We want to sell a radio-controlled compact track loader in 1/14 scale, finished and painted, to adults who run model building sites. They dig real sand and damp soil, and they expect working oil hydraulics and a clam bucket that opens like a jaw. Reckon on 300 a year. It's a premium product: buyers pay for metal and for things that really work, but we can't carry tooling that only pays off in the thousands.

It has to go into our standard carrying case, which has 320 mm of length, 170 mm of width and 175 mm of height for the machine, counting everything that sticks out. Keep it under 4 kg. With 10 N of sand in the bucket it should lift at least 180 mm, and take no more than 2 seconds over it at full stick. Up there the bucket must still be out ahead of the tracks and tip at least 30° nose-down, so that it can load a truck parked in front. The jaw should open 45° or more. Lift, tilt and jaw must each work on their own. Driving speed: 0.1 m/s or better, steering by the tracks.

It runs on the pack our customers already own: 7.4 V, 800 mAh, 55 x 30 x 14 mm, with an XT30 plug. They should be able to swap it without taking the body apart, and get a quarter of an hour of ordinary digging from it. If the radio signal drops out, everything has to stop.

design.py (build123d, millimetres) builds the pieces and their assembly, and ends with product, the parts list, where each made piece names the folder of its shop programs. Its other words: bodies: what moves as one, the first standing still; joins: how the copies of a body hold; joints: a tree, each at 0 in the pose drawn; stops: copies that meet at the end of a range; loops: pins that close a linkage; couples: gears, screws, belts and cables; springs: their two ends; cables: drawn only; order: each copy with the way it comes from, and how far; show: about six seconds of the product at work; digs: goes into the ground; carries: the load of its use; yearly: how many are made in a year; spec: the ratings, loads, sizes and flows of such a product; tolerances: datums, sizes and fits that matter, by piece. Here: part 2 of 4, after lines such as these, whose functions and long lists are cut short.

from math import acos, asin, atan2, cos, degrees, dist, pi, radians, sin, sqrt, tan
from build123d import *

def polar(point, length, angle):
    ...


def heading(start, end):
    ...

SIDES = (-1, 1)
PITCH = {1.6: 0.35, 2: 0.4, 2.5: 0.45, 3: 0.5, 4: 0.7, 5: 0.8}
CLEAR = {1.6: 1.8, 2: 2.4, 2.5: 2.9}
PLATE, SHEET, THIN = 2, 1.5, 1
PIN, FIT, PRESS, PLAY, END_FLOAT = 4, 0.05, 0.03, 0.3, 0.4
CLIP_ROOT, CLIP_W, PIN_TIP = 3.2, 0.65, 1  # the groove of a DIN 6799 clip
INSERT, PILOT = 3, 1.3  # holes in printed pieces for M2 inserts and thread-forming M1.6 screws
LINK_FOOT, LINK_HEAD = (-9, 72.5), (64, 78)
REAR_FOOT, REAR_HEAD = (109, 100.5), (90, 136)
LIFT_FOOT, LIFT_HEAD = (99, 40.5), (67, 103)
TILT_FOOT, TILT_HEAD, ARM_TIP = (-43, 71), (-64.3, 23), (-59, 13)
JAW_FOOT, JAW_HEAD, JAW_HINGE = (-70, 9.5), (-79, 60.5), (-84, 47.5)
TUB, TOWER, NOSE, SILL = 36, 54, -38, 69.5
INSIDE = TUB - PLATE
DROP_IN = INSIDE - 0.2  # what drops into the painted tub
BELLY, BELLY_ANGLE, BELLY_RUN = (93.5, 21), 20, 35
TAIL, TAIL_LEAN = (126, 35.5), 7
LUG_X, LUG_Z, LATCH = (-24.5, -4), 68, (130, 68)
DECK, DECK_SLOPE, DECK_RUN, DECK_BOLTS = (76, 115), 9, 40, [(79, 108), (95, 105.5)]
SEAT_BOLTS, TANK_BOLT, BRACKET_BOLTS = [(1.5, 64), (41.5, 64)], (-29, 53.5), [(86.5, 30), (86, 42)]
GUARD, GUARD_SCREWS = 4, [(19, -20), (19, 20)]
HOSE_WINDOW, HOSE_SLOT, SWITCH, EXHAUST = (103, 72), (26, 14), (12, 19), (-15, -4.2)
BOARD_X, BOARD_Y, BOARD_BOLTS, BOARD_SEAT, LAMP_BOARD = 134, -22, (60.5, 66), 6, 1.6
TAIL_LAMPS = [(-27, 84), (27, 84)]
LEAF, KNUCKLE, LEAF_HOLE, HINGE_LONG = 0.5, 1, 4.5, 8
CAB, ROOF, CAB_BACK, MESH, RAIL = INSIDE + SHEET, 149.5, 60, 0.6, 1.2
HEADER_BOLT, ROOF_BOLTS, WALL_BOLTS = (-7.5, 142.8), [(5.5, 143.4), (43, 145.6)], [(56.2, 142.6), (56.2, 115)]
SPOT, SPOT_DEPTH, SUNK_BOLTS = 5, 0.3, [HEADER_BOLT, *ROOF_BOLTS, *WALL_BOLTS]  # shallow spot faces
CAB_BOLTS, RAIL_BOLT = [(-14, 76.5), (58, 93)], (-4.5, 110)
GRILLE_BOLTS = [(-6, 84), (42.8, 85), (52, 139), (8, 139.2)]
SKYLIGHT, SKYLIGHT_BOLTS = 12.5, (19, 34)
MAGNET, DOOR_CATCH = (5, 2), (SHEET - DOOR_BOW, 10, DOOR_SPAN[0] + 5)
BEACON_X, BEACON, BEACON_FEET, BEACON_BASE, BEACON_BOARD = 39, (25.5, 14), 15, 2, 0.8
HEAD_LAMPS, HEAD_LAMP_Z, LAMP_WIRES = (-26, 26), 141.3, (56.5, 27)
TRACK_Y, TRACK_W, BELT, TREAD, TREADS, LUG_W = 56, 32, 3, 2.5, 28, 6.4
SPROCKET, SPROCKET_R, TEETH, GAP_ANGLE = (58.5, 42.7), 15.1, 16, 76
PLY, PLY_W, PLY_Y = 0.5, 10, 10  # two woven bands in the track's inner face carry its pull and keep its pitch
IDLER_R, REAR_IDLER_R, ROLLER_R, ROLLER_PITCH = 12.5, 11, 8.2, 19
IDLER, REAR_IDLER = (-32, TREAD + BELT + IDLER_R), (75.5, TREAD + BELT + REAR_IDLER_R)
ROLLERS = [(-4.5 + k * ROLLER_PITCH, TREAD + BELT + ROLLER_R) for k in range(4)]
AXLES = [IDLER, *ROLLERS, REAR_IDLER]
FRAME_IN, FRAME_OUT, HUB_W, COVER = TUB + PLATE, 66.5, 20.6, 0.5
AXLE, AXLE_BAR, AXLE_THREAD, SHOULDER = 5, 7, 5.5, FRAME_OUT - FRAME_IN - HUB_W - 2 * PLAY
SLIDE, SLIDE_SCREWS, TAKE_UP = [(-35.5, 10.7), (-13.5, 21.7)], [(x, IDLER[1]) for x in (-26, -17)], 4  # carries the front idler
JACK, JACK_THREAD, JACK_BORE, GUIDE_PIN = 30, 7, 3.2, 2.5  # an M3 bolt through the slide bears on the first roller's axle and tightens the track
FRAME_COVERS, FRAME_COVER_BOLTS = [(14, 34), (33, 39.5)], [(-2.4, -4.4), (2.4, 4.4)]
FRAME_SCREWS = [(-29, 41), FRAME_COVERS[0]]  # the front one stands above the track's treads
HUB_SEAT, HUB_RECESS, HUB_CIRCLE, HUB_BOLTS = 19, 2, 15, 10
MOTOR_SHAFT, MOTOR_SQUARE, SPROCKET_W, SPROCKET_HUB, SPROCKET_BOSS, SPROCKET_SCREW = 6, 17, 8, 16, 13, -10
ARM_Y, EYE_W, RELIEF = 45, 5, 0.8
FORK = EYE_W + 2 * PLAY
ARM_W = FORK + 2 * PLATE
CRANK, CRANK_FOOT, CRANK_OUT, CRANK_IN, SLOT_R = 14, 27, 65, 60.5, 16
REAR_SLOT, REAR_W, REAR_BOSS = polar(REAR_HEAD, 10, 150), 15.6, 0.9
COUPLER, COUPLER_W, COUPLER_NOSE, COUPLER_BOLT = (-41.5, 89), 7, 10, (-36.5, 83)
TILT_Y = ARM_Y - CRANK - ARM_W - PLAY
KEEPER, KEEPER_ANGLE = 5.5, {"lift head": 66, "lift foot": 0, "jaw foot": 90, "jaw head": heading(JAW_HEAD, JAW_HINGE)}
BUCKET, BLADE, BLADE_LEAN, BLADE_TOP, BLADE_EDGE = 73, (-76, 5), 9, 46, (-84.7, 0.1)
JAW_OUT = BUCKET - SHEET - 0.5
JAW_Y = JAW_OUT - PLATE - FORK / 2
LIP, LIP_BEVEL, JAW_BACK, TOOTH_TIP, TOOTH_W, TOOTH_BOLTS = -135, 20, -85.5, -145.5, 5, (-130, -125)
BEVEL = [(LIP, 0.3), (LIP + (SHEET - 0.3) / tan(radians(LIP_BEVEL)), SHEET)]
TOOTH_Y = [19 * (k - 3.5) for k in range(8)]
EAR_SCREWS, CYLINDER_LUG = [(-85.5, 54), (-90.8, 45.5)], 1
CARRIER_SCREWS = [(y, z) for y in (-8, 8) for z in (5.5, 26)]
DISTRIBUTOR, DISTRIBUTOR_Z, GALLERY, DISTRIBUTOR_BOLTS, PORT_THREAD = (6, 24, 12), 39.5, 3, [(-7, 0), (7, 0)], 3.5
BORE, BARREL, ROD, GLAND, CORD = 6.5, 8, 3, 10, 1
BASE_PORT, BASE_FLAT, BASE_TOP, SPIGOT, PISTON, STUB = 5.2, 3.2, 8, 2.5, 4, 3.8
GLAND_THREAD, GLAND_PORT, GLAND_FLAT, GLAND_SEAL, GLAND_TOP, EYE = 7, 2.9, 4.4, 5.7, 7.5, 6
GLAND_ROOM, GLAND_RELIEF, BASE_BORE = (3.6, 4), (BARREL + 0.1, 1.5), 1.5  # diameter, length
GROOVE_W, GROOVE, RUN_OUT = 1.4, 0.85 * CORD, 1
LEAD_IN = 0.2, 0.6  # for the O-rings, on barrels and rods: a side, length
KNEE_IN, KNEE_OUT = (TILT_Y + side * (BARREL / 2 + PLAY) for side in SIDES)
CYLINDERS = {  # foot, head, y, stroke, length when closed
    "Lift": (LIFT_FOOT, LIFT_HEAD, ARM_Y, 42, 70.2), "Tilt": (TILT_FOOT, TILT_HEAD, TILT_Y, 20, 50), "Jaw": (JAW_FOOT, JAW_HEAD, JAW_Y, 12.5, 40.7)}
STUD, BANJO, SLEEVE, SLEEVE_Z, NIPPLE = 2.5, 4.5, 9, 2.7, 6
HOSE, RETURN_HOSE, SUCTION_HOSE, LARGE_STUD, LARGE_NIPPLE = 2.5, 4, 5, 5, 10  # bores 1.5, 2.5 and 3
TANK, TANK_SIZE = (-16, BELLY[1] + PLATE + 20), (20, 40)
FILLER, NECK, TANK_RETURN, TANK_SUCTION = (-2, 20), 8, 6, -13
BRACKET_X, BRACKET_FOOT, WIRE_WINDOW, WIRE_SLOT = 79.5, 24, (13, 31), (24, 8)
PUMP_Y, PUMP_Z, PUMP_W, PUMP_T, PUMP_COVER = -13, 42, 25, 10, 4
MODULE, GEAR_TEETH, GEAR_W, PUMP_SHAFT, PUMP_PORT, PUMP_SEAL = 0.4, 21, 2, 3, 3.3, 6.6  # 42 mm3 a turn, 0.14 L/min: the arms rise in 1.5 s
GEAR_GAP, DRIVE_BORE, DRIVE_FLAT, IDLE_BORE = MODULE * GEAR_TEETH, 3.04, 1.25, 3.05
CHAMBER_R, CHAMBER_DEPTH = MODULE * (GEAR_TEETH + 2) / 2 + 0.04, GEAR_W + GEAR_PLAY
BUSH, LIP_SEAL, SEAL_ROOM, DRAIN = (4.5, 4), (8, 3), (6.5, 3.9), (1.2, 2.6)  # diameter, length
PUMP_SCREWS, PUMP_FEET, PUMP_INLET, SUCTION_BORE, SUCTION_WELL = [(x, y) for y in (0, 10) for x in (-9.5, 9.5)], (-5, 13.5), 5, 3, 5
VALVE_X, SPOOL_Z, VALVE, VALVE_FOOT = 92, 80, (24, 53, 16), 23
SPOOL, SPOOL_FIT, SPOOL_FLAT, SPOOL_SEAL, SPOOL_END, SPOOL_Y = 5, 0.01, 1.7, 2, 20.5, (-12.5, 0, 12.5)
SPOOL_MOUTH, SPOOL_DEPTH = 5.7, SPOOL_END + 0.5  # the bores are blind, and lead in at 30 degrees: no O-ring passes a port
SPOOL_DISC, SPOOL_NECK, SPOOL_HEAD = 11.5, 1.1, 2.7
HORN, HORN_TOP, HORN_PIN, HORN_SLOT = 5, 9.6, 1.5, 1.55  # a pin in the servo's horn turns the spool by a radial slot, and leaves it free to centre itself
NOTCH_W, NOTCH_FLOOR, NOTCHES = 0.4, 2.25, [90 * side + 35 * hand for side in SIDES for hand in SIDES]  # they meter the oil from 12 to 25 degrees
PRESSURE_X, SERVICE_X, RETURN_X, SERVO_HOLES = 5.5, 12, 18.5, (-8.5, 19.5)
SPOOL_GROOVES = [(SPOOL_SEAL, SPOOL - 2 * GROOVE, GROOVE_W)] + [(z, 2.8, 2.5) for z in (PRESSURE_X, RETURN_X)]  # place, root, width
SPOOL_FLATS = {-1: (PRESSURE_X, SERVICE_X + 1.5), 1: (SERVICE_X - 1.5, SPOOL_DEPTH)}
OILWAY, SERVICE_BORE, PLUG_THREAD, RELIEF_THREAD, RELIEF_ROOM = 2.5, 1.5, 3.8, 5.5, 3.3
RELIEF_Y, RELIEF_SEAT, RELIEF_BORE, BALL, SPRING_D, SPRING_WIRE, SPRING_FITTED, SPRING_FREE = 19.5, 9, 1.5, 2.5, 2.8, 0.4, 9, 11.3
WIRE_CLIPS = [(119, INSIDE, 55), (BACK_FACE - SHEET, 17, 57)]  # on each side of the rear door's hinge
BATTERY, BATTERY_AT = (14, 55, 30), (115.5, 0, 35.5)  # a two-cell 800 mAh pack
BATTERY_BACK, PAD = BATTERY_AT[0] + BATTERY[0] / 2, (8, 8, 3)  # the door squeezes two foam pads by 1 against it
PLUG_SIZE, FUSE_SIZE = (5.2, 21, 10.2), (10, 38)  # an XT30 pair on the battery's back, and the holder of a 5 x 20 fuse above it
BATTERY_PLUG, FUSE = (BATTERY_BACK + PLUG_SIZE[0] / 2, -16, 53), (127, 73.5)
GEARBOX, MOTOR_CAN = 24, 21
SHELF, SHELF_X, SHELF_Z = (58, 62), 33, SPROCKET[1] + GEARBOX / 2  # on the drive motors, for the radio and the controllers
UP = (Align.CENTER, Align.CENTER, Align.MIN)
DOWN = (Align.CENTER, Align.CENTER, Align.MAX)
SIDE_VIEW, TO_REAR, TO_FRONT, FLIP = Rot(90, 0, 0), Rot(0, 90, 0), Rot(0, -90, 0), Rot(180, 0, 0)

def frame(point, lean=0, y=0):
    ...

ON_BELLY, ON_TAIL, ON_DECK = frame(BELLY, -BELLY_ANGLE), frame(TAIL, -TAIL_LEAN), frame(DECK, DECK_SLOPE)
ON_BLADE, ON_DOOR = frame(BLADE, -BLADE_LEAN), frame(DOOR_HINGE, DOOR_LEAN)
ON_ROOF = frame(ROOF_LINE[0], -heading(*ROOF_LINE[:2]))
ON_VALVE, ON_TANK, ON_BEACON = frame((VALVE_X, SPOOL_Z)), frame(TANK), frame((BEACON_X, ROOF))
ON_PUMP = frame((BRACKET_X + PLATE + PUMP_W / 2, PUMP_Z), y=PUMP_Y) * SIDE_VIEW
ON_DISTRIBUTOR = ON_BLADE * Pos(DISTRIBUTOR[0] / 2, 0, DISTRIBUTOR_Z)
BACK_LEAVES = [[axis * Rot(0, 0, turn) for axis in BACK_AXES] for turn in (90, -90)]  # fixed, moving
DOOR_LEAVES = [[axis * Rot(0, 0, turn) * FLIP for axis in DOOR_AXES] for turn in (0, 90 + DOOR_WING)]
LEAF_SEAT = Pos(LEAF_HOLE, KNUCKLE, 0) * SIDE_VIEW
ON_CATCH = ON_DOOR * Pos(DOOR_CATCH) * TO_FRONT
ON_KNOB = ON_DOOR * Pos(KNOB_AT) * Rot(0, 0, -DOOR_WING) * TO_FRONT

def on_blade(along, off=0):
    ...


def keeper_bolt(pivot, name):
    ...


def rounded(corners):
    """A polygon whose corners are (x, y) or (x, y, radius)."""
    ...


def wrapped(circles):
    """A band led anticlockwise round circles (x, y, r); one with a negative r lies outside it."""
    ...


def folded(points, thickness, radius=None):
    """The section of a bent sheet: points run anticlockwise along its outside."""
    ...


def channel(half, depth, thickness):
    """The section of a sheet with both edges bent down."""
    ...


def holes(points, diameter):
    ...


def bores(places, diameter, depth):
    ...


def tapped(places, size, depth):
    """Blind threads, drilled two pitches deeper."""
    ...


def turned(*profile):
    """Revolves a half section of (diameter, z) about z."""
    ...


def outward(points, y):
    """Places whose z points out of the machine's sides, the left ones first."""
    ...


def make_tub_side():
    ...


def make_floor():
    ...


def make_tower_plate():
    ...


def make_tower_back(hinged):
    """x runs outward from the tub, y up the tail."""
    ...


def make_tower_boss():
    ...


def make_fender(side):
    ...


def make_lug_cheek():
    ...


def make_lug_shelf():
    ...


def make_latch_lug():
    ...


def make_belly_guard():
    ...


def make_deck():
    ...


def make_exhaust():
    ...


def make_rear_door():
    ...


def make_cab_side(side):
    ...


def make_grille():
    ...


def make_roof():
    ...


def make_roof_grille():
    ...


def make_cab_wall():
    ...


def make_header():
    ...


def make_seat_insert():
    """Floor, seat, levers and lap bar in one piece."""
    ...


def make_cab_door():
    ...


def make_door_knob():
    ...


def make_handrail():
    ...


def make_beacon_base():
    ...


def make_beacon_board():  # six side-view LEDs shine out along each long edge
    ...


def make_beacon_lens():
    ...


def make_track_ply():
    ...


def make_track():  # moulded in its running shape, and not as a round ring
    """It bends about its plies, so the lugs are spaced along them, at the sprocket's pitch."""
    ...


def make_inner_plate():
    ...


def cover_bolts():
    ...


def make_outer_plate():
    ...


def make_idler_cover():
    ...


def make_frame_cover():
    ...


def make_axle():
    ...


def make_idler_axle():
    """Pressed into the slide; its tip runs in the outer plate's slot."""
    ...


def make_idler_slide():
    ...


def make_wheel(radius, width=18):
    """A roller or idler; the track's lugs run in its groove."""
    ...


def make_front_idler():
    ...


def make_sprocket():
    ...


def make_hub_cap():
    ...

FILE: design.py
def make_pin(grip):
    """A headed pin with a groove for a DIN 6799 clip."""
    groove, shank = -grip - END_FLOAT, PIN - FIT
    tip = groove - CLIP_W - PIN_TIP
    return turned((0, 0.7), (5, 0.7), (5.5, 0.45), (5.5, 0), (shank, 0), (shank, groove), (CLIP_ROOT, groove), (CLIP_ROOT, groove - CLIP_W),
                  (shank, groove - CLIP_W), (shank, tip + 0.25), (shank - 0.5, tip), (0, tip))


def make_keeper_pin(length):
    return turned((0, 0), (PIN - FIT, 0), (PIN - FIT, 0.3 - length), (PIN - 0.65, -length), (0, -length))

def make_keeper():
    with BuildPart() as part:
        with BuildSketch():
            add(wrapped([(0, 0, 3.1), (KEEPER, 0, 2.1)]))
            holes([(0, 0)], PIN)
            holes([(KEEPER, 0)], CLEAR[1.6])
        extrude(amount=THIN)
    return part.part


def make_sleeve(bore, outside, length):
    return turned((bore, 0), (outside, 0), (outside, length), (bore, length))


def make_foot_spacer():
    return make_sleeve(PIN + 0.1, 6, TOWER - ARM_Y - BARREL / 2 - PLAY)


def make_ear_spacer():
    return make_sleeve(CLEAR[1.6], 3.5, FORK)


def make_carrier_plate():
    with BuildPart() as part:
        with BuildSketch(Plane.YZ):
            with Locations((0, 17)):
                RectangleRounded(62, 28, 3)
            holes(CARRIER_SCREWS, CLEAR[2])
        extrude(amount=PLATE)
    return part.part


def make_carrier_ear():
    with BuildPart() as part:
        with BuildSketch():
            add(wrapped([(*on_blade(4, PLATE), 0), (*ARM_TIP, 4), (-57, 20.9, -3.9), (*TILT_HEAD, 3.6), (*on_blade(27, PLATE), 0)]))
            holes([ARM_TIP, TILT_HEAD], PIN)
        extrude(amount=PLATE / 2, both=True)
    return part.part


# ---------------------------------------------------------------- bucket


def make_blade():
    with BuildPart() as part:
        with BuildSketch(Plane.XZ):
            add(folded([BLADE_EDGE, BLADE, on_blade(BLADE_TOP)], PLATE))
        extrude(amount=BUCKET - SHEET, both=True)
        with Locations(*[ON_BLADE * Pos(0, side * BUCKET, BLADE_TOP) for side in SIDES]):  # room for the jaw's ears
            Box(6, 30, 24, mode=Mode.SUBTRACT)
        bores([ON_BLADE * Pos(0, y, z) * TO_REAR for y, z in CARRIER_SCREWS], 2, PLATE)
        bores([ON_BLADE * Pos(0, y, DISTRIBUTOR_Z + z) * TO_REAR for y, z in DISTRIBUTOR_BOLTS], 1.6, PLATE)
    return part.part


def make_blade_side():
    with BuildPart() as part:
        with BuildSketch():
            add(rounded([(-85, 0), (-74, 4.6), (-80.6, 52, 4), (-89, 52, 4), (-87.5, 36, 40), (-83.3, 12, 30)]))
            holes([JAW_HINGE], PIN)
        extrude(amount=SHEET / 2, both=True)
    return part.part


def make_guard():
    with BuildPart() as part:
        with BuildSketch():
            add(rounded([(-74, 4.6), (-65.5, 6, 2), (-66.3, 27, 40), (-69.5, 39.7, 3), (-79.2, 42)]))
            holes([JAW_FOOT], PIN)
            holes([keeper_bolt(JAW_FOOT, "jaw foot")], 1.6)
        extrude(amount=SHEET / 2, both=True)
    return part.part


def make_cylinder_lug():
    with BuildPart() as part:
        with BuildSketch():
            add(wrapped([(*on_blade(1.8), 0), (*JAW_FOOT, 3.6), (*on_blade(9), 0)]))
            holes([JAW_FOOT], PIN)
        extrude(amount=CYLINDER_LUG / 2, both=True)
    return part.part


def make_jaw_side():
    with BuildPart() as part:
        with BuildSketch():
            add(rounded([(LIP, 0), (JAW_BACK, 0), (-86, 2.5), (-81, 6, 2), (-85.5, 40, 3), (-80, 43.5, 3), (-78.5, 53, 6), (-73, 61, 4), (-80, 66.5, 4), (-97, 44, 14),
                         (-98, 36, 1), (-126.7, 10.5), (-131, 10), (LIP, 7.5)]))
            holes([JAW_HINGE, JAW_HEAD], PIN)
            holes(EAR_SCREWS, CLEAR[1.6])
        extrude(amount=PLATE / 2, both=True)
    return part.part


def make_jaw_ear():
    with BuildPart() as part:
        with BuildSketch():
            add(wrapped([(*JAW_HINGE, 4), (*JAW_HEAD, 4.1), (*EAR_SCREWS[0], 2.6), (*EAR_SCREWS[1], 2.2)]))
            holes([JAW_HINGE, JAW_HEAD], PIN)
            holes([*EAR_SCREWS, keeper_bolt(JAW_HEAD, "jaw head")], 1.6)
        extrude(amount=PLATE / 2, both=True)
    return part.part


def make_jaw_floor():
    with BuildPart() as part:
        with BuildSketch(Plane.XZ):
            Polygon((LIP, 0), (JAW_BACK, 0), (JAW_BACK, SHEET), *BEVEL[::-1], align=None)
        extrude(amount=JAW_OUT - PLATE, both=True)
        bores([(x, y, SHEET) for y in TOOTH_Y for x in TOOTH_BOLTS], 1.6, SHEET)
    return part.part


def make_side_cutter():
    with BuildPart() as part:
        with BuildSketch():
            add(rounded([(LIP, 0), (-120, 0), (-120, 9.8, 1), (-131, 9.8), (LIP, 7.5)]))
        extrude(amount=THIN / 2, both=True)
    return part.part


def make_tooth():
    """It lies on the lip's bevel, under two bolts."""
    tail = TOOTH_BOLTS[1] + 3
    with BuildPart() as part:
        with BuildSketch():
            add(rounded([(TOOTH_TIP, BEVEL[0][1]), *BEVEL, (tail, SHEET), (tail, 4, 1), (LIP, 4, 10), (TOOTH_TIP, SHEET)]))
        extrude(amount=TOOTH_W / 2, both=True)
        bores([Pos(x, 4) * Rot(-90, 0, 0) for x in TOOTH_BOLTS], CLEAR[1.6], 4)
    return part.part


def distributor_ports():
    """Each gallery has an inlet on the back, and an outlet at each end."""
    return ([Pos(DISTRIBUTOR[0] / 2, side * 2, side * GALLERY) * TO_REAR for side in SIDES],
            outward([(0, -GALLERY), (0, GALLERY)], DISTRIBUTOR[1] / 2))


def make_distributor():
    inlets, outlets = distributor_ports()
    with BuildPart() as part:
        Box(*DISTRIBUTOR)
        bores(outlets[:2], OILWAY, DISTRIBUTOR[1])
        tapped(outlets + inlets, 3, PORT_THREAD)
        bores([Pos(DISTRIBUTOR[0] / 2, y, z) * TO_REAR for y, z in DISTRIBUTOR_BOLTS], CLEAR[1.6], DISTRIBUTOR[0])
    return part.part


# ---------------------------------------------------------------- cylinders: z runs from the foot pin to the head


def make_cylinder_base():
    with BuildPart() as part:
        add(turned((0, -3.5), (BARREL - 2, -3.5), (BARREL, -2.5), (BARREL, BASE_TOP), (BORE - 0.1, BASE_TOP), (BORE - 0.1, BASE_TOP + SPIGOT), (0, BASE_TOP + SPIGOT)))
        bores([(0, 0, BASE_TOP + SPIGOT)], BASE_BORE, BASE_TOP + SPIGOT - BASE_PORT)
        with Locations(Pos(BASE_FLAT, 0, BASE_PORT) * TO_REAR):
            Box(2 * (BASE_TOP - BASE_PORT), BARREL, 2, align=UP, mode=Mode.SUBTRACT)
        tapped([Pos(BASE_FLAT, 0, BASE_PORT) * TO_REAR], 3, STUD + 0.8)
        Cylinder(PIN / 2, BARREL, rotation=(90, 0, 0), mode=Mode.SUBTRACT)
    return part.part


def make_barrel(name):
    """Its top end is threaded M8 x 0.5; the gland is set on it with sealant, its port in line with the base's."""
    top = SPIGOT + PISTON + CYLINDERS[name][3]
    return turned((BORE, 0), (BARREL, 0), (BARREL, top), (BORE + 2 * LEAD_IN[0], top), (BORE, top - LEAD_IN[1]))


def make_gland():
    seal, (room, top), (relief, run) = ROD - FIT + 2 * GROOVE, GLAND_ROOM, GLAND_RELIEF
    with BuildPart() as part:
        add(turned((BARREL, -GLAND_THREAD), (GLAND, -GLAND_THREAD), (GLAND, GLAND_TOP - 0.4), (GLAND - 0.8, GLAND_TOP), (ROD, GLAND_TOP),
                   (ROD, GLAND_SEAL + GROOVE_W / 2), (seal, GLAND_SEAL + GROOVE_W / 2), (seal, GLAND_SEAL - GROOVE_W / 2), (ROD, GLAND_SEAL - GROOVE_W / 2),
                   (ROD, top), (room, top), (room, 0), (relief, 0), (relief, -run), (BARREL, -run)))
        with Locations((GLAND_FLAT, 0, GLAND_PORT - 2.6)):
            Box(2, GLAND, 10, align=(Align.MIN, Align.CENTER, Align.MIN), mode=Mode.SUBTRACT)
        bores([Pos(GLAND_FLAT, 0, GLAND_PORT) * TO_REAR], 3, GLAND_FLAT)
    return part.part


def make_piston():
    root, land = BORE - 2 * GROOVE, (PISTON - GROOVE_W) / 2
    return turned((2, 0), (BORE - FIT, 0), (BORE - FIT, land), (root, land), (root, PISTON - land), (BORE - FIT, PISTON - land), (BORE - FIT, PISTON), (2, PISTON))


def rod_length(name):
    return CYLINDERS[name][4] - BASE_TOP - SPIGOT - PISTON - EYE

def make_rod(name):
    """Both ends are threaded M2."""
    end = rod_length(name) / 2
    half = [(0, end + STUB), (1.5, end + STUB), (2, end + STUB - 0.25), (2, end + RUN_OUT), (1.5, end + RUN_OUT), (1.5, end),
            (ROD - FIT - 2 * LEAD_IN[0], end), (ROD - FIT, end - LEAD_IN[1])]
    return turned(*half, *[(d, -z) for d, z in half[::-1]])


def make_rod_eye():
    with BuildPart() as part:
        with BuildSketch(Plane.XZ):
            add(wrapped([(2.3, -EYE, 0), (0, 0, 3.5), (-2.3, -EYE, 0)]))
            holes([(0, 0)], PIN)
        extrude(amount=EYE_W / 2, both=True)
        bores([Pos(0, 0, -EYE) * FLIP], 2, EYE)
    return part.part


# ---------------------------------------------------------------- tank, pump and valve


def tank_ports():
    """Filler, return and suction."""
    return Pos(*FILLER, TANK_SIZE[1] / 2), *[Pos(TANK_SIZE[0] / 2, 0, z) * TO_REAR for z in (TANK_RETURN, TANK_SUCTION)]


def make_tank():
    with BuildPart() as part:
        with BuildSketch(Plane.XZ):
            RectangleRounded(*TANK_SIZE, PLATE + 1)
            RectangleRounded(TANK_SIZE[0] - 2 * PLATE, TANK_SIZE[1] - 2 * PLATE, 1, mode=Mode.SUBTRACT)
        extrude(amount=DROP_IN - PLATE, both=True)
        bores(tank_ports()[:1], NECK, PLATE)
        bores(tank_ports()[1:], 5, PLATE)
    return part.part


def make_tank_end():
    with BuildPart() as part:
        with BuildSketch():
            with Locations(TANK):
                RectangleRounded(*TANK_SIZE, PLATE + 1)
            with Locations((TANK_BOLT[0] + 2, TANK_BOLT[1])):
                SlotOverall(9, 5)
            holes([TANK_BOLT], CLEAR[1.6])
        extrude(amount=PLATE / 2, both=True)
    return part.part


def make_filler_neck():
    return turned((5, -6), (NECK - 0.1, -6), (NECK - 0.1, 0), (10, 0), (10, 1), (5, 1))


def make_filler_plug():
    """M5, with a knurled and slotted head, and a breather hole."""
    with BuildPart() as part:
        add(turned((1.2, -6.5), (4, -6.5), (5, -6), (5, -1.5), (3.9, -1.5), (3.9, 0), (8, 0), (8, 2.7), (7.4, 3), (1.2, 3)))
        with Locations((0, 0, 3)):
            Box(8, 1, 1, align=DOWN, mode=Mode.SUBTRACT)
    return part.part


def make_bracket():
    back = Plane((BRACKET_X, 0, 0), x_dir=(0, 1, 0))
    with BuildPart() as part:
        with BuildSketch(back.offset(BRACKET_FOOT)):
            add(channel(DROP_IN, 10, PLATE))
        extrude(amount=22)
        with BuildSketch(Plane.YZ.offset(BRACKET_X)):
            with Locations((0, BRACKET_FOOT)):
                Rectangle(2 * DROP_IN - 9, SPOOL_Z + 11.5 - BRACKET_FOOT, align=(Align.CENTER, Align.MIN))
        extrude(amount=PLATE)
        with BuildSketch(Plane.YZ.offset(BRACKET_X)):
            with Locations((0, SPOOL_Z - 5.5)):
                Rectangle(SPOOL_Y[2] - SPOOL_Y[0] + 12.4, 23.4)
            with Locations(WIRE_WINDOW):
                SlotOverall(*WIRE_SLOT)
            with Locations((PUMP_Y + PUMP_T / 2, PUMP_Z + PUMP_INLET)):
                Circle(4.7)
            with Locations(*[(y, SPOOL_Z - drop) for y in SPOOL_Y for drop in SERVO_HOLES]):
                Circle(1)
            with Locations(*[(side * VALVE_FOOT, SPOOL_Z) for side in SIDES], *[(PUMP_Y + PUMP_T / 2, PUMP_Z + z) for z in PUMP_FEET]):
                Circle(CLEAR[2.5] / 2)
        extrude(amount=PLATE, mode=Mode.SUBTRACT)
        bores(outward(BRACKET_BOLTS, DROP_IN), 1.6, PLATE)
    return part.part


def pump_outline():
    return Pos(0, GEAR_GAP / 2) * RectangleRounded(PUMP_W, PUMP_W + 2, 2.5, mode=Mode.PRIVATE)


def pump_inlet():
    return Pos(-PUMP_W / 2, PUMP_INLET, -PUMP_T / 2) * TO_FRONT


def pump_drain():
    """A slanted hole leads what leaks past the bush to the suction well, so that the lip seal is under no pressure."""
    return Rot(0, 0, heading((0, 0), (-PUMP_PORT, GEAR_GAP / 2))) * Pos(2.7, 0, LIP_SEAL[1] + 0.2 - PUMP_T) * Rot(0, -135, 0)


def make_pump_body():
    """The driving gear is on the origin; the cover lies on z = 0. The shaft centres the motor in the bush before its screws are tightened."""
    with BuildPart() as part:
        with BuildSketch():
            add(pump_outline())
            holes(PUMP_SCREWS[:2], CLEAR[2])
            holes([(0, 0)], BUSH[0])
        extrude(amount=-PUMP_T)
        with BuildSketch():
            with Locations((0, 0), (0, GEAR_GAP)):
                Circle(CHAMBER_R)
            with Locations((0, GEAR_GAP / 2)):
                SlotCenterToCenter(2 * PUMP_PORT, 3.2)
        extrude(amount=-CHAMBER_DEPTH, mode=Mode.SUBTRACT)
        with BuildSketch():
            with Locations((0, GEAR_GAP / 2)):
                SlotCenterToCenter(GEAR_GAP, 2 * PUMP_SEAL + GROOVE_W, rotation=90)
                SlotCenterToCenter(GEAR_GAP, 2 * PUMP_SEAL - GROOVE_W, rotation=90, mode=Mode.SUBTRACT)
        extrude(amount=-0.8, mode=Mode.SUBTRACT)
        bores([(0, GEAR_GAP)], 3, 8.5)
        for recess in (LIP_SEAL, SEAL_ROOM):
            bores([Pos(0, 0, -PUMP_T) * FLIP], *recess)
        bores([pump_drain()], *DRAIN)
        bores([(-PUMP_PORT, GEAR_GAP / 2)], SUCTION_BORE, SUCTION_WELL)
        bores([pump_inlet()], SUCTION_BORE, PUMP_W / 2 - PUMP_PORT)
        bores([pump_inlet()], 5, LARGE_STUD + 0.8)
        bores([pump_inlet()], 5 - PITCH[5], LARGE_STUD + 2)
        tapped(PUMP_SCREWS[2:], 2, 5)
        tapped([Pos(-PUMP_W / 2, y, -PUMP_T / 2) * TO_FRONT for y in PUMP_FEET], 2.5, 5.5)
    return part.part


def make_pump_cover():
    with BuildPart() as part:
        with BuildSketch():
            add(pump_outline())
            holes(PUMP_SCREWS, CLEAR[2])
            holes([(PUMP_PORT, GEAR_GAP / 2)], 3)
        extrude(amount=PUMP_COVER)
    return part.part


def make_gear(bore):
    base, root = MODULE * GEAR_TEETH / 2 * cos(radians(20)), MODULE * (GEAR_TEETH - 2.5) / 2

    def flank(radius, hand):
        angle = acos(min(1, base / radius))
        half = (pi / 2 - 0.1) / GEAR_TEETH + tan(radians(20)) - radians(20) - tan(angle) + angle
        return polar((0, 0), radius, hand * degrees(half))

    radii = (base, MODULE * GEAR_TEETH / 2, MODULE * (GEAR_TEETH + 2) / 2)
    with BuildSketch() as tooth:
        with BuildLine():
            for hand in SIDES:
                ThreePointArc(*[flank(r, hand) for r in radii])
            Line(flank(radii[2], -1), flank(radii[2], 1))
            Polyline(flank(base, -1), (0, 0), flank(base, 1))
        make_face()
    with BuildPart() as part:
        with BuildSketch():
            Circle(root)
            with PolarLocations(0, GEAR_TEETH):
                add(tooth.sketch)
            holes([(0, 0)], bore)
        extrude(amount=GEAR_W)
    return part.part


def make_drive_gear():
    """It floats along the motor's shaft, and is driven by its flat."""
    with BuildPart() as part:
        add(make_gear(DRIVE_BORE))
        with Locations((DRIVE_FLAT + 0.5, 0)):
            Box(1, DRIVE_BORE, GEAR_W, align=UP)
    return part.part


def make_idle_gear():
    return make_gear(IDLE_BORE)


def valve_ports():
    """The service ports above and below each spool, and the ends of the pressure and return galleries."""
    return ([Pos(SERVICE_X, y) * turn * Pos(0, 0, VALVE[2] / 2) for y in SPOOL_Y for turn in (Rot(), FLIP)],
            outward([(PRESSURE_X, 0), (RETURN_X, 0)], VALVE[1] / 2))


def make_valve_block():
    services, ends = valve_ports()
    foot, back = BRACKET_X + PLATE - VALVE_X, Pos(VALVE[0], RELIEF_Y) * TO_REAR
    with BuildPart() as part:
        with BuildSketch():
            with Locations((foot, 0)):
                Rectangle(VALVE[0] - foot, VALVE[1], align=(Align.MIN, Align.CENTER))
                RectangleRounded(-2 * foot, 2 * VALVE_FOOT - 7, 3.2, mode=Mode.SUBTRACT)
        extrude(amount=VALVE[2] / 2, both=True)
        with Locations(*[Pos(0, y) * TO_REAR for y in SPOOL_Y]):
            add(turned((0, 0), (SPOOL_MOUTH, 0), (SPOOL, (SPOOL_MOUTH - SPOOL) / 2 / tan(radians(30))), (SPOOL, SPOOL_DEPTH), (0, SPOOL_DEPTH)), mode=Mode.SUBTRACT)
        bores(ends[:2], OILWAY, VALVE[1])
        bores(ends, 3, PLUG_THREAD)
        bores(services[::2], SERVICE_BORE, VALVE[2])
        tapped(services, 3, STUD + 0.8)
        bores([back], 4, RELIEF_THREAD)
        seat = RELIEF_SEAT - VALVE[0]
        add(back * turned((0, 0), (RELIEF_ROOM, 0), (RELIEF_ROOM, seat + (RELIEF_ROOM - RELIEF_BORE) / 2 / tan(radians(59))), (RELIEF_BORE, seat), (0, seat)), mode=Mode.SUBTRACT)
        bores([back], RELIEF_BORE, VALVE[0] - PRESSURE_X)
        tapped([Pos(foot, side * VALVE_FOOT) * TO_FRONT for side in SIDES], 2.5, 5.5)
    return part.part


def make_spool():
    """One flat leads from the pressure groove to the service ports, the opposite one from them to the return groove and the blind end.
    Nothing pushes it along the bore; its head lies between the block and the servo's horn."""
    with BuildPart() as part:
        add(turned((0, -SPOOL_HEAD), (SPOOL_DISC, -SPOOL_HEAD), (SPOOL_DISC, -SPOOL_NECK), (7, -SPOOL_NECK), (7, -0.1), (SPOOL - SPOOL_FIT, -0.1),
                   (SPOOL - SPOOL_FIT, SPOOL_END - 0.3), (SPOOL - 0.6, SPOOL_END), (0, SPOOL_END)))
        for z, root, width in SPOOL_GROOVES:
            add(Pos(0, 0, z - width / 2) * make_sleeve(root, SPOOL + 1, width), mode=Mode.SUBTRACT)
        for side, (start, end) in SPOOL_FLATS.items():
            with Locations((0, side * (SPOOL_FLAT + 1), start)):
                Box(SPOOL, 2, end - start, align=UP, mode=Mode.SUBTRACT)
        with Locations(*[Rot(0, 0, angle) * Pos(NOTCH_FLOOR + 0.5, 0, SERVICE_X) for angle in NOTCHES]):
            Box(1, SPOOL, NOTCH_W, mode=Mode.SUBTRACT)
        with BuildSketch(Plane.XY.offset(-SPOOL_NECK)):
            SlotCenterPoint((SPOOL_DISC / 2, 0), (HORN - 0.5, 0), HORN_SLOT)
        extrude(amount=-SPOOL_HEAD, mode=Mode.SUBTRACT)
    return part.part


def make_relief_spring():
    return make_sleeve(SPRING_D - 2 * SPRING_WIRE, SPRING_D, SPRING_FITTED)


def make_battery_tray():
    """A pocket that parts the pack from pump and valve, open to the rear door; two clips on its roof hold the fuse."""
    length, width, height = BATTERY
    with BuildPart() as part:
        with Locations(Pos(BATTERY_AT) * Pos(0, 0, height + 1.6)):
            Box(length + 3.4, width + 3.4, height + 14, align=DOWN)
        split(bisect_by=Plane(ON_BELLY).offset(PLATE))
        with BuildSketch(Plane.XZ.offset(-10), Plane.XZ.offset(10)):
            with Locations(FUSE):
                Circle(FUSE_SIZE[0] / 2 + 1.2)
                Rectangle(6, 7.7, align=Align.MAX)
                Circle(FUSE_SIZE[0] / 2, mode=Mode.SUBTRACT)
                Rectangle(FUSE_SIZE[0], FUSE_SIZE[0] - 0.8, align=(Align.MIN, Align.CENTER), mode=Mode.SUBTRACT)
        extrude(amount=2, both=True)
        with Locations((BATTERY_BACK, 0, BATTERY_AT[2])):
            Box(2 * length + 0.6, width + 0.6, height + 0.3, align=UP, mode=Mode.SUBTRACT)
            with GridLocations(1, width, 1, 2), Locations((0, 0, 14)):  # notches for its leads and two fingers
                Box(length + 2, 8, height, align=UP, mode=Mode.SUBTRACT)
        bores([ON_BELLY * Pos(x, y, PLATE) * FLIP for x, y in GUARD_SCREWS], INSERT, 4.8)
    return part.part


def make_radio_shelf():
    """Its back lies on the gearboxes, and a rib under its front on the motors."""
    with BuildPart() as part:
        Box(*SHELF, SHEET, align=UP)
        fillet(part.edges().filter_by(Axis.Z), 3)
        with Locations((8 - SHELF[0] / 2, 0)):
            Box(3, SHELF[1], (GEARBOX - MOTOR_CAN) / 2, align=DOWN)
    return part.part


# ---------------------------------------------------------------- bought parts


def make_bolt(length, size=1.6, flats=2.5, head=1.1):
    """A model maker's hexagon bolt with a small head, unless other sizes are given."""
    with BuildPart() as part:
        with BuildSketch():
            RegularPolygon(flats / 2, 6, major_radius=False)
        extrude(amount=head)
        Cylinder(size / 2, length, align=DOWN)
    return part.part


def make_screw(size, length, sunk=False):
    """ISO 4762, or ISO 10642 if sunk."""
    top = 0 if sunk else size
    head = [(2.24 * size, 0), (size, -0.62 * size)] if sunk else [({1.6: 3, 2: 3.8, 2.5: 4.5}[size], z) for z in (size, 0)] + [(size, 0)]
    with BuildPart() as part:
        add(turned((0, top), *head, (size, -length), (0, -length)))
        with BuildSketch(Plane.XY.offset(top)):
            RegularPolygon(0.45 * size, 6)
        extrude(amount=-size / 2, mode=Mode.SUBTRACT)
    return part.part


def make_set_screw(size, length):
    with BuildPart() as part:
        Cylinder(size / 2, length, align=DOWN)
        with BuildSketch():
            RegularPolygon(0.27 * size, 6)
        extrude(amount=-0.39 * length, mode=Mode.SUBTRACT)
    return part.part


def make_nut(size=1.6, flats=3.2, height=1.3):
    with BuildPart() as part:
        with BuildSketch():
            RegularPolygon(flats / 2, 6, major_radius=False)
            holes([(0, 0)], size)
        extrude(amount=height)
    return part.part


def make_insert():
    return turned((2, 0), (2, -4), (INSERT, -4), (INSERT, 0))


def make_clip():
    with BuildPart() as part:
        with BuildSketch():
            Circle(3.5)
            holes([(0, 0)], CLIP_ROOT)
            Polygon((0, -1.45), (4, -1.45), (4, 1.45), (0, 1.45), align=None, mode=Mode.SUBTRACT)
        extrude(amount=0.6)
    return part.part


def make_o_ring(bore):
    with BuildPart() as part:
        Torus((bore + CORD) / 2, CORD / 2)
    return part.part


def make_cover_seal():
    path = SlotCenterToCenter(GEAR_GAP, 2 * PUMP_SEAL, rotation=90).wire()
    with BuildPart() as part:
        with BuildSketch(Plane(path @ 0, z_dir=path % 0)):
            Circle(CORD / 2)
        sweep(path=path)
    return part.part


def make_banjo(ways=(1,), hose=HOSE):
    """A banjo with its hollow M3 bolt, sealing washers and crimp sleeve."""
    with BuildPart() as part:
        Box(5, 5, BANJO, align=UP)
        chamfer(part.edges().filter_by(Axis.Z), 0.8)
        with Locations((0, 0, BANJO)):
            add(make_bolt(BANJO + STUD, 3, 4.5, 1.5))
        mouths = [Pos(way * SLEEVE, 0, SLEEVE_Z) * Rot(0, 90 * way, 0) for way in ways]
        with Locations(*mouths):
            Cylinder(hose / 2 + 0.35, SLEEVE, align=DOWN)
        bores(mouths, hose / 2, SLEEVE)
        bores([Pos(0, 0, -STUD) * FLIP], 1.5, STUD + SLEEVE_Z + 0.7)
    return part.part


def make_nipple():
    """Its collar includes a sealing washer."""
    return turned((1.3, -STUD), (3, -STUD), (3, 0), (4.4, 0), (4.4, 1.5), (3.2, 1.5), (3.2, NIPPLE), (1.3, NIPPLE))


def make_large_nipple(hose):
    return turned((hose - 2, -LARGE_STUD), (5, -LARGE_STUD), (5, 0), (8, 0), (8, 2.5), (hose + 1, 2.5), (hose + 1, LARGE_NIPPLE), (hose - 2, LARGE_NIPPLE))


def make_grommet(length, width):
    """For a slot of this size in 2 mm plate."""
    with BuildPart() as part:
        with BuildSketch(Plane.XY.offset(-PLATE / 2 - 0.4), Plane.XY.offset(PLATE / 2 + 0.4)):
            SlotOverall(length + 2, width + 2)
        extrude(amount=0.4, both=True)
        with BuildSketch():
            SlotOverall(length, width)
        extrude(amount=PLATE / 2, both=True)
        with BuildSketch():
            SlotOverall(length - 2, width - 2)
        extrude(amount=PLATE, both=True, mode=Mode.SUBTRACT)
    return part.part


def make_hinge_leaf(fixed):
    """The fixed leaf has the pin and the outer knuckles."""
    with BuildPart() as part:
        with Locations((LEAF_HOLE - 0.6, KNUCKLE - LEAF / 2)):
            Box(5, LEAF, HINGE_LONG)
        for z, length in ((-3, 2), (3, 2)) if fixed else ((0, 3.8),):
            with Locations((0, 0, z)):
                Cylinder(KNUCKLE, length)
                with Locations((1, KNUCKLE - LEAF / 2)):
                    Box(2, LEAF, length)
        Cylinder(0.5 if fixed else 0.55, HINGE_LONG, mode=Mode.ADD if fixed else Mode.SUBTRACT)
        bores([LEAF_SEAT * FLIP], CLEAR[1.6], LEAF)
    return part.part


def make_gear_motor():
    """The output is on z; the gearbox is square and has a flange on both faces, so that one unit serves both sides."""
    with BuildPart() as part:
        Box(GEARBOX, GEARBOX, 22, align=DOWN)
        fillet(part.edges().filter_by(Axis.Z), 3)
        Cylinder(6, 2 * PLATE, align=UP)
        with Locations(Pos(0, 0, -11) * TO_FRONT):
            Cylinder(MOTOR_CAN / 2, 61, align=UP)
        bores([(0, 0, 2 * PLATE)], MOTOR_SHAFT + 0.1, 14)
        bores(GridLocations(MOTOR_SQUARE, MOTOR_SQUARE, 2, 2).local_locations, 2, 6)
    return part.part


def make_motor_shaft():
    with BuildPart() as part:
        with Locations((0, 0, -9.9)):
            Cylinder(MOTOR_SHAFT / 2, 30.9, align=UP)
        with Locations((MOTOR_SHAFT / 2, 0, 7)):
            Box(1, MOTOR_SHAFT, 15, align=UP, mode=Mode.SUBTRACT)
    return part.part


def make_pump_motor():
    with BuildPart() as part:
        Cylinder(12, 30, align=DOWN)
        bores([(0, 0)], PUMP_SHAFT + 0.1, 8)
        bores(PUMP_SCREWS[:2], 2, 5)
    return part.part


def make_pump_shaft():
    with BuildPart() as part:
        add(make_shaft(PUMP_SHAFT, -7.9, PUMP_T - 0.2))
        with Locations((DRIVE_FLAT + 0.45, 0, PUMP_T)):
            Box(1, PUMP_SHAFT, GEAR_W + 0.3, align=DOWN, mode=Mode.SUBTRACT)
    return part.part


def make_servo():
    with BuildPart() as part:
        middle = sum(SERVO_HOLES) / 2
        with Locations((middle, 0, 4)):
            Box(23, 12, 20.5, align=DOWN)
        with Locations((middle, 0)):
            Box(32, 12, 2, align=DOWN)
        Cylinder(5.5, 6, align=UP)
        bores([(x, 0) for x in SERVO_HOLES], 2.2, 2)
        bores([(0, 0, 6)], 4.9, 4)
    return part.part


def make_servo_shaft():
    """The 4.8 mm spline with its horn screwed on."""
    with BuildPart() as part:
        add(turned((0, 2.1), (4.8, 2.1), (4.8, 6.2), (6.8, 6.2), (6.8, HORN_TOP), (0, HORN_TOP)))
        with BuildSketch(Plane.XY.offset(HORN_TOP)):
            add(wrapped([(0, 0, 3), (HORN, 0, 1.7)]))
            holes([(HORN, 0)], HORN_PIN)
        extrude(amount=-2)
    return part.part


def make_lip_seal():
    """Its lip is toward +z."""
    outside, width = LIP_SEAL
    return turned((3.6, 0), (outside, 0), (outside, width), (6.6, width), (6.6, 1), (4.6, 1), (4.4, 2.6), (3.4, 2.6), (PUMP_SHAFT - 0.2, 2.1), (3.6, 1))


def make_shaft(diameter, start, end):
    return turned((0, start), (diameter, start), (diameter, end), (0, end))


def make_unit(length, width, height):
    with BuildPart() as part:
        Box(length, width, height, align=UP)
        fillet(part.edges().filter_by(Axis.Z), 1.5)
    return part.part


def make_wire_clip():
    """The wires run along x."""
    with BuildPart() as part:
        Box(6, 8, 0.8, align=UP)
        with BuildSketch(Plane.YZ):
            with Locations((0, 2.3)):
                Circle(2.3)
                Circle(1.5, mode=Mode.SUBTRACT)
        extrude(amount=2, both=True)
    return part.part


def make_led():
    with BuildPart() as part:
        Cylinder(1.5, 5.16, align=UP)
        fillet(part.edges().sort_by(Axis.Z)[-1], 1.4)
        Cylinder(1.9, 1, align=UP)
        with GridLocations(2.5, 1, 2, 1):
            Box(0.5, 0.5, 4, align=DOWN)
    return part.part


def make_switch():
    with BuildPart() as part:
        Box(19, 12.7, 11, align=DOWN)
        Box(21, 15, 2, align=UP)
        with BuildSketch(Plane.XZ):
            Polygon((-8.3, 2), (8.3, 2), (8.3, 5.1), (-8.3, 2.6), align=None)
        extrude(amount=5, both=True)
        with GridLocations(7, 1, 2, 1):
            Box(0.8, 4.8, 17.1, align=DOWN)
    return part.part


# ---------------------------------------------------------------- where the copies stand, the left ones first


def pair(inner, thickness=0):
    """A side-view piece on each side, its inner face so far from the middle."""
    return [Pos(0, side * (inner + thickness / 2), 0) * SIDE_VIEW for side in SIDES]


def each(piece, places, shift=Location()):
    return [piece.moved(place * shift) for place in places]


def up(z):
    return Pos(0, 0, z)

def cylinder(name):
    """The places of the parts of a pair of cylinders."""
    foot, head, y, stroke, closed = CYLINDERS[name]
    length, barrel = dist(foot, head), BASE_TOP + SPIGOT + PISTON + stroke
    piston = length - EYE - rod_length(name) - PISTON
    gland = up(barrel) * Rot(0, 0, 180 * (name == "Tilt"))
    parts = {"base": up(0), "barrel": up(BASE_TOP), "gland": gland, "rod seal": up(barrel + GLAND_SEAL), "piston": up(piston), "piston seal": up(piston + PISTON / 2),
             "rod": up(length - EYE - rod_length(name) / 2), "eye": up(length),
             "foot port": Pos(BASE_FLAT, 0, BASE_PORT) * TO_REAR * Rot(0, 0, 180 * (name != "Tilt")),
             "head port": gland * Pos(GLAND_FLAT, 0, GLAND_PORT) * TO_REAR * Rot(0, 0, 180 * (name == "Jaw"))}
    return {part: [frame(foot, 90 - heading(foot, head), side * y) * place for side in SIDES] for part, place in parts.items()}


def keepers(pivot, name, y, inward=False):
    return [frame(pivot, -KEEPER_ANGLE[name], side * y) * Rot(90 * side * (1 if inward else -1), 0, 0) for side in SIDES]


RAMS = {name: cylinder(name) for name in CYLINDERS}
EAR_IN, ARM_OUT, TIP_OUT = JAW_Y - FORK / 2 - PLATE, ARM_Y + ARM_W / 2, ARM_Y - CRANK + ARM_W / 2
KEEPERS = [*keepers(LIFT_HEAD, "lift head", ARM_OUT), *keepers(JAW_FOOT, "jaw foot", BUCKET),
           *keepers(JAW_HEAD, "jaw head", EAR_IN, True), *keepers(LIFT_FOOT, "lift foot", TOWER + PLATE)]
SHORT_PIN, LUG_PIN, LONG_PIN = 11, 13.5, TOWER + PLATE + THIN - INSIDE
PINS = {"Link pin": (outward([LINK_FOOT, LINK_HEAD], ARM_OUT) + outward([TILT_HEAD], TILT_Y + ARM_W / 2), ARM_W),  # places, grip
        "Knuckle pin": (outward([REAR_HEAD], ARM_Y + REAR_W / 2 + REAR_BOSS), REAR_W + 2 * REAR_BOSS),
        "Tower pin": (outward([REAR_FOOT], TOWER + PLATE + 0.8), TOWER + PLATE + 0.8 - INSIDE),
        "Tip pin": (outward([ARM_TIP], TIP_OUT), TIP_OUT - TILT_Y + ARM_W / 2),
        "Jaw pin": (outward([JAW_HINGE], BUCKET), BUCKET - EAR_IN)}
CLIP_WAYS = [(0, 0, 1)] * 8 + [(1, 0, 0)] * 2 + [(0, 0, -1)] * 2 + [(-1, 0, 0)] * 2 + [(0, 0, 1)] * 2  # the side from which each is pushed on
GROOVES = [Plane(place * up(0.025 - grip - END_FLOAT - CLIP_W)) for places, grip in PINS.values() for place in places]
GROOVES += [Plane(place) for place in outward([TILT_FOOT], KNEE_IN - CLIP_W + 0.025)]
CLIPS = [Location(Plane(groove.origin, -Vector(way), groove.z_dir)) for groove, way in zip(GROOVES, CLIP_WAYS)]
SPROCKETS = [frame(SPROCKET, -GAP_ANGLE - 90, side * TRACK_Y) * Rot(-90 * side, 0, 0) for side in SIDES]
HUB_FACE = up(SPROCKET_W / 2 - HUB_RECESS)
SPOOLS = [ON_VALVE * Pos(0, y) * TO_REAR for y in SPOOL_Y]
SERVOS = [place * up(BRACKET_X - VALVE_X) for place in SPOOLS]
RELIEF_AXIS = ON_VALVE * Pos(0, RELIEF_Y) * TO_REAR
COUPLERS = [frame(COUPLER, y=side * (ARM_Y - ARM_W / 2 - COUPLER_W / 2)) for side in SIDES]
SERVICES, GALLERIES = ([ON_VALVE * place for place in places] for places in valve_ports())
INLETS, OUTLETS = ([ON_DISTRIBUTOR * place for place in places] for places in distributor_ports())
SUCTION_PORT, PRESSURE_PORT = ON_PUMP * pump_inlet(), ON_PUMP * Pos(PUMP_PORT, GEAR_GAP / 2, PUMP_COVER) * Rot(0, 0, 90)
ON_FILLER, *TANK_PORTS = (ON_TANK * place for place in tank_ports())
FEED_PORTS = [GALLERIES[0] * Rot(0, 0, -90), GALLERIES[1] * Rot(0, 0, 105)]  # pressure, return
KNEE_PORTS = [place * Pos(-COUPLER_NOSE, 0) * TO_FRONT * Rot(0, 0, 180) for place in COUPLERS]
BUCKET_PORTS = [place * Rot(0, 0, 90 * side) for place, side in zip(INLETS, SIDES)]
HEAD_LEDS = [Pos(-2, y, HEAD_LAMP_Z) * TO_FRONT * Rot(0, 0, 90) for y in HEAD_LAMPS]
TAIL_LEDS = [Pos(131, y, z) * TO_REAR * Rot(0, 0, 90) for y, z in TAIL_LAMPS]
ON_LAMP_BOARD = Location(Plane((BOARD_X, BOARD_Y, sum(BOARD_BOLTS) / 2), x_dir=(0, 1, 0), z_dir=(-1, 0, 0)))
CLIP_SEATS = [Pos(WIRE_CLIPS[0]) * SIDE_VIEW, Pos(WIRE_CLIPS[1]) * TO_FRONT * Rot(0, 0, 90)]
ON_SWITCH = ON_DECK * Pos(*SWITCH) * Rot(0, 0, 90)
JACKS = [Pos(ROLLERS[0][0] - AXLE_BAR / 2 - JACK, side * (FRAME_IN + SHOULDER / 2), ROLLERS[0][1]) * TO_FRONT for side in SIDES]
ON_FUSE = frame(FUSE) * SIDE_VIEW
SHELVED = {name: (Pos(x, y, SHELF_Z + SHEET), size) for name, x, y, size in (  # the heights include 1 mm of foam tape
    ("Track controller", 23, 13, (36, 26, 8)), ("Receiver", 22, -18, (30, 22, 8)), ("Pump controller", 52.5, -11, (18, 30, 7)))}
UNITS = SHELVED | {"Sound unit": (Pos(16, -18, BELLY[1] + PLATE), (36, 26, 8))}  # on the floor, under the left motor

if __name__ == "__main__":
    tails = [ON_TAIL * Location(Plane((-PLATE / 2, side * TUB, 0), x_dir=(0, side, 0), z_dir=(side, 0, 0))) for side in SIDES]
    rams = {part: [place for ram in RAMS.values() for place in ram[part]] for part in RAMS["Lift"]}
    link = Pos(LINK_FOOT) * Rot(0, 0, heading(LINK_FOOT, LINK_HEAD)) * Pos(dist(LINK_FOOT, LINK_HEAD) / 2, 0)
    skylight, beacon_feet = ON_ROOF * Pos(SKYLIGHT, 0), [ON_BEACON * Pos(side * BEACON_FEET / 2, 0, -SHEET) * FLIP for side in SIDES]
    exhaust, on_leaf = ON_DECK * Pos(DECK_RUN, *EXHAUST) * TO_REAR, LEAF_SEAT * up(LEAF)
    assembly = Compound(children=[
        make_floor(),  # Floor-1
        *each(make_tub_side(), pair(INSIDE, PLATE)),  # Tub side
        *each(make_tower_plate(), pair(TOWER, PLATE)),  # Tower plate
        tails[0] * make_tower_back(False),  # Left tower back-1
        tails[1] * make_tower_back(True),  # Right tower back-1
        *each(make_tower_boss(), outward([REAR_FOOT], TOWER + PLATE)),  # Tower boss
        make_fender(-1),  # Left fender-1
        make_fender(1),  # Right fender-1
        *each(make_lug_shelf(), [Pos(sum(LUG_X) / 2, side * (TUB + ARM_OUT) / 2, LUG_Z) for side in SIDES]),  # Lug shelf
        *each(make_lug_cheek(), pair(ARM_Y - ARM_W / 2, PLATE) + pair(ARM_Y + FORK / 2, PLATE)),  # Lug cheek
        frame(LATCH, -TAIL_LEAN, PLATE / 2 - TUB) * SIDE_VIEW * make_latch_lug(),  # Latch lug-1
        ON_BELLY * make_belly_guard(),  # Belly guard-1
        *each(make_screw(2, 10, sunk=True), [ON_BELLY * Pos(x, y, -GUARD) * FLIP for x, y in GUARD_SCREWS]),  # Guard screw
        *each(make_insert(), [ON_BELLY * Pos(x, y, PLATE) * FLIP for x, y in GUARD_SCREWS] + outward([LATCH], INSIDE)[:1]),  # Insert
        ON_DECK * make_deck(),  # Deck-1
        *each(make_bolt(4), outward(DECK_BOLTS, TUB)),  # Deck bolt
        exhaust * make_exhaust(),  # Exhaust-1
        exhaust * up(1.5) * make_screw(1.6, 3),  # Exhaust screw-1
        make_rear_door(),  # Rear door-1
        *each(make_hinge_leaf(True), BACK_LEAVES[0] + DOOR_LEAVES[0]),  # Hinge
        *each(make_hinge_leaf(False), BACK_LEAVES[1] + DOOR_LEAVES[1]),  # Hinge leaf
        *each(make_bolt(2), BACK_LEAVES[0] + DOOR_LEAVES[0], on_leaf),  # Hinge bolt
        *each(make_bolt(4), BACK_LEAVES[1], on_leaf),  # Door bolt
        *each(make_bolt(4), DOOR_LEAVES[1], on_leaf),  # Leaf bolt
        *each(make_nut(), DOOR_LEAVES[1], LEAF_SEAT * up(-SHEET) * FLIP),  # Leaf nut
        outward([LATCH], TUB)[0] * make_screw(2, 6),  # Latch screw-1

        pair(INSIDE, SHEET)[0] * make_cab_side(-1),  # Left cab side-1
        pair(INSIDE, SHEET)[1] * make_cab_side(1),  # Right cab side-1
        make_roof(),  # Roof-1
        make_cab_wall(),  # Cab wall-1
        make_header(),  # Header-1
        make_seat_insert(),  # Seat insert-1
        *each(make_grille(), pair(CAB, MESH)),  # Grille
        skylight * make_roof_grille(),  # Roof grille-1
        *each(make_handrail(), pair(CAB, RAIL)),  # Handrail
        ON_DOOR * make_cab_door(),  # Cab door-1
        ON_KNOB * make_door_knob(),  # Door knob-1
        ON_KNOB * up(-SHEET) * FLIP * make_bolt(4),  # Knob bolt-1
        *each(make_shaft(MAGNET[0], 0, MAGNET[1]), [ON_CATCH, ON_CATCH * FLIP]),  # Magnet
        *each(make_bolt(3), outward(ROOF_BOLTS + WALL_BOLTS, CAB - SPOT_DEPTH)),  # Roof bolt
        *each(make_bolt(6), outward([HEADER_BOLT], CAB - SPOT_DEPTH)),  # Header bolt
        *each(make_bolt(2), outward(GRILLE_BOLTS, CAB + MESH)),  # Grille bolt
        *each(make_bolt(2), [skylight * p for p in GridLocations(*SKYLIGHT_BOLTS, 2, 2)], up(MESH)),  # Skylight bolt
        *each(make_bolt(3), outward([RAIL_BOLT], CAB + RAIL)),  # Rail bolt
        *each(make_bolt(6), outward(CAB_BOLTS[:1], CAB + RAIL) + outward(CAB_BOLTS[1:], CAB)),  # Cab bolt
        *each(make_bolt(6), outward(SEAT_BOLTS, TUB)),  # Seat bolt
        ON_BEACON * make_beacon_base(),  # Beacon base-1
        ON_BEACON * up(BEACON_BASE) * make_beacon_board(),  # Beacon board-1
        ON_BEACON * up(BEACON_BASE) * make_beacon_lens(),  # Beacon lens-1
        *each(make_bolt(7), beacon_feet),  # Beacon bolt

        *each(make_track(), pair(TRACK_Y)),  # Track
        *each(make_track_ply(), [place * up(side * PLY_Y) for place in pair(TRACK_Y) for side in SIDES]),  # Track ply
        *each(make_inner_plate(), pair(TUB, PLATE)),  # Inner plate
        *each(make_outer_plate(), pair(FRAME_OUT, SHEET)),  # Outer plate
        *each(make_idler_cover(), pair(FRAME_OUT + SHEET, COVER)),  # Idler cover
        *each(make_frame_cover(), [place * Pos(p) for place in pair(FRAME_OUT + SHEET, COVER) for p in FRAME_COVERS]),  # Frame cover
        *each(make_bolt(2), outward(cover_bolts(), FRAME_OUT + SHEET + COVER)),  # Cover bolt
        *each(make_axle(), outward(AXLES[1:], FRAME_IN)),  # Axle
        *each(make_screw(2.5, 6), outward(AXLES[1:], TUB), FLIP),  # Axle screw
        *each(make_bolt(6, 2.5, 5, 1.7), outward(AXLES[1:], FRAME_OUT + SHEET)),  # Axle bolt
        *each(make_idler_slide(), pair(FRAME_IN, SHOULDER)),  # Idler slide
        *each(make_idler_axle(), outward([IDLER], FRAME_IN)),  # Idler axle
        *each(make_screw(2.5, 6), outward(SLIDE_SCREWS, TUB), FLIP),  # Slide screw
        *each(make_bolt(JACK, 3, 5.5, 2), JACKS),  # Jack bolt
        *each(make_screw(2, 4), outward(FRAME_SCREWS, FRAME_IN)),  # Frame screw
        *each(make_wheel(ROLLER_R), outward(ROLLERS, TRACK_Y)),  # Roller
        *each(make_wheel(REAR_IDLER_R), outward([REAR_IDLER], TRACK_Y)),  # Rear idler
        *each(make_front_idler(), outward([IDLER], TRACK_Y)),  # Front idler
        *each(make_sprocket(), SPROCKETS),  # Sprocket
        *each(make_set_screw(3, 4), SPROCKETS, Pos(SPROCKET_BOSS / 2, 0, SPROCKET_SCREW) * TO_REAR),  # Sprocket screw
        *each(make_hub_cap(), SPROCKETS, HUB_FACE),  # Hub cap
        *each(make_bolt(3), [s * HUB_FACE * p for s in SPROCKETS for p in PolarLocations(HUB_CIRCLE / 2, HUB_BOLTS)], up(THIN)),  # Hub bolt
        *each(make_gear_motor(), outward([SPROCKET], INSIDE)),  # Gear motor
        *each(make_motor_shaft(), SPROCKETS, up(INSIDE - TRACK_Y)),  # Motor shaft
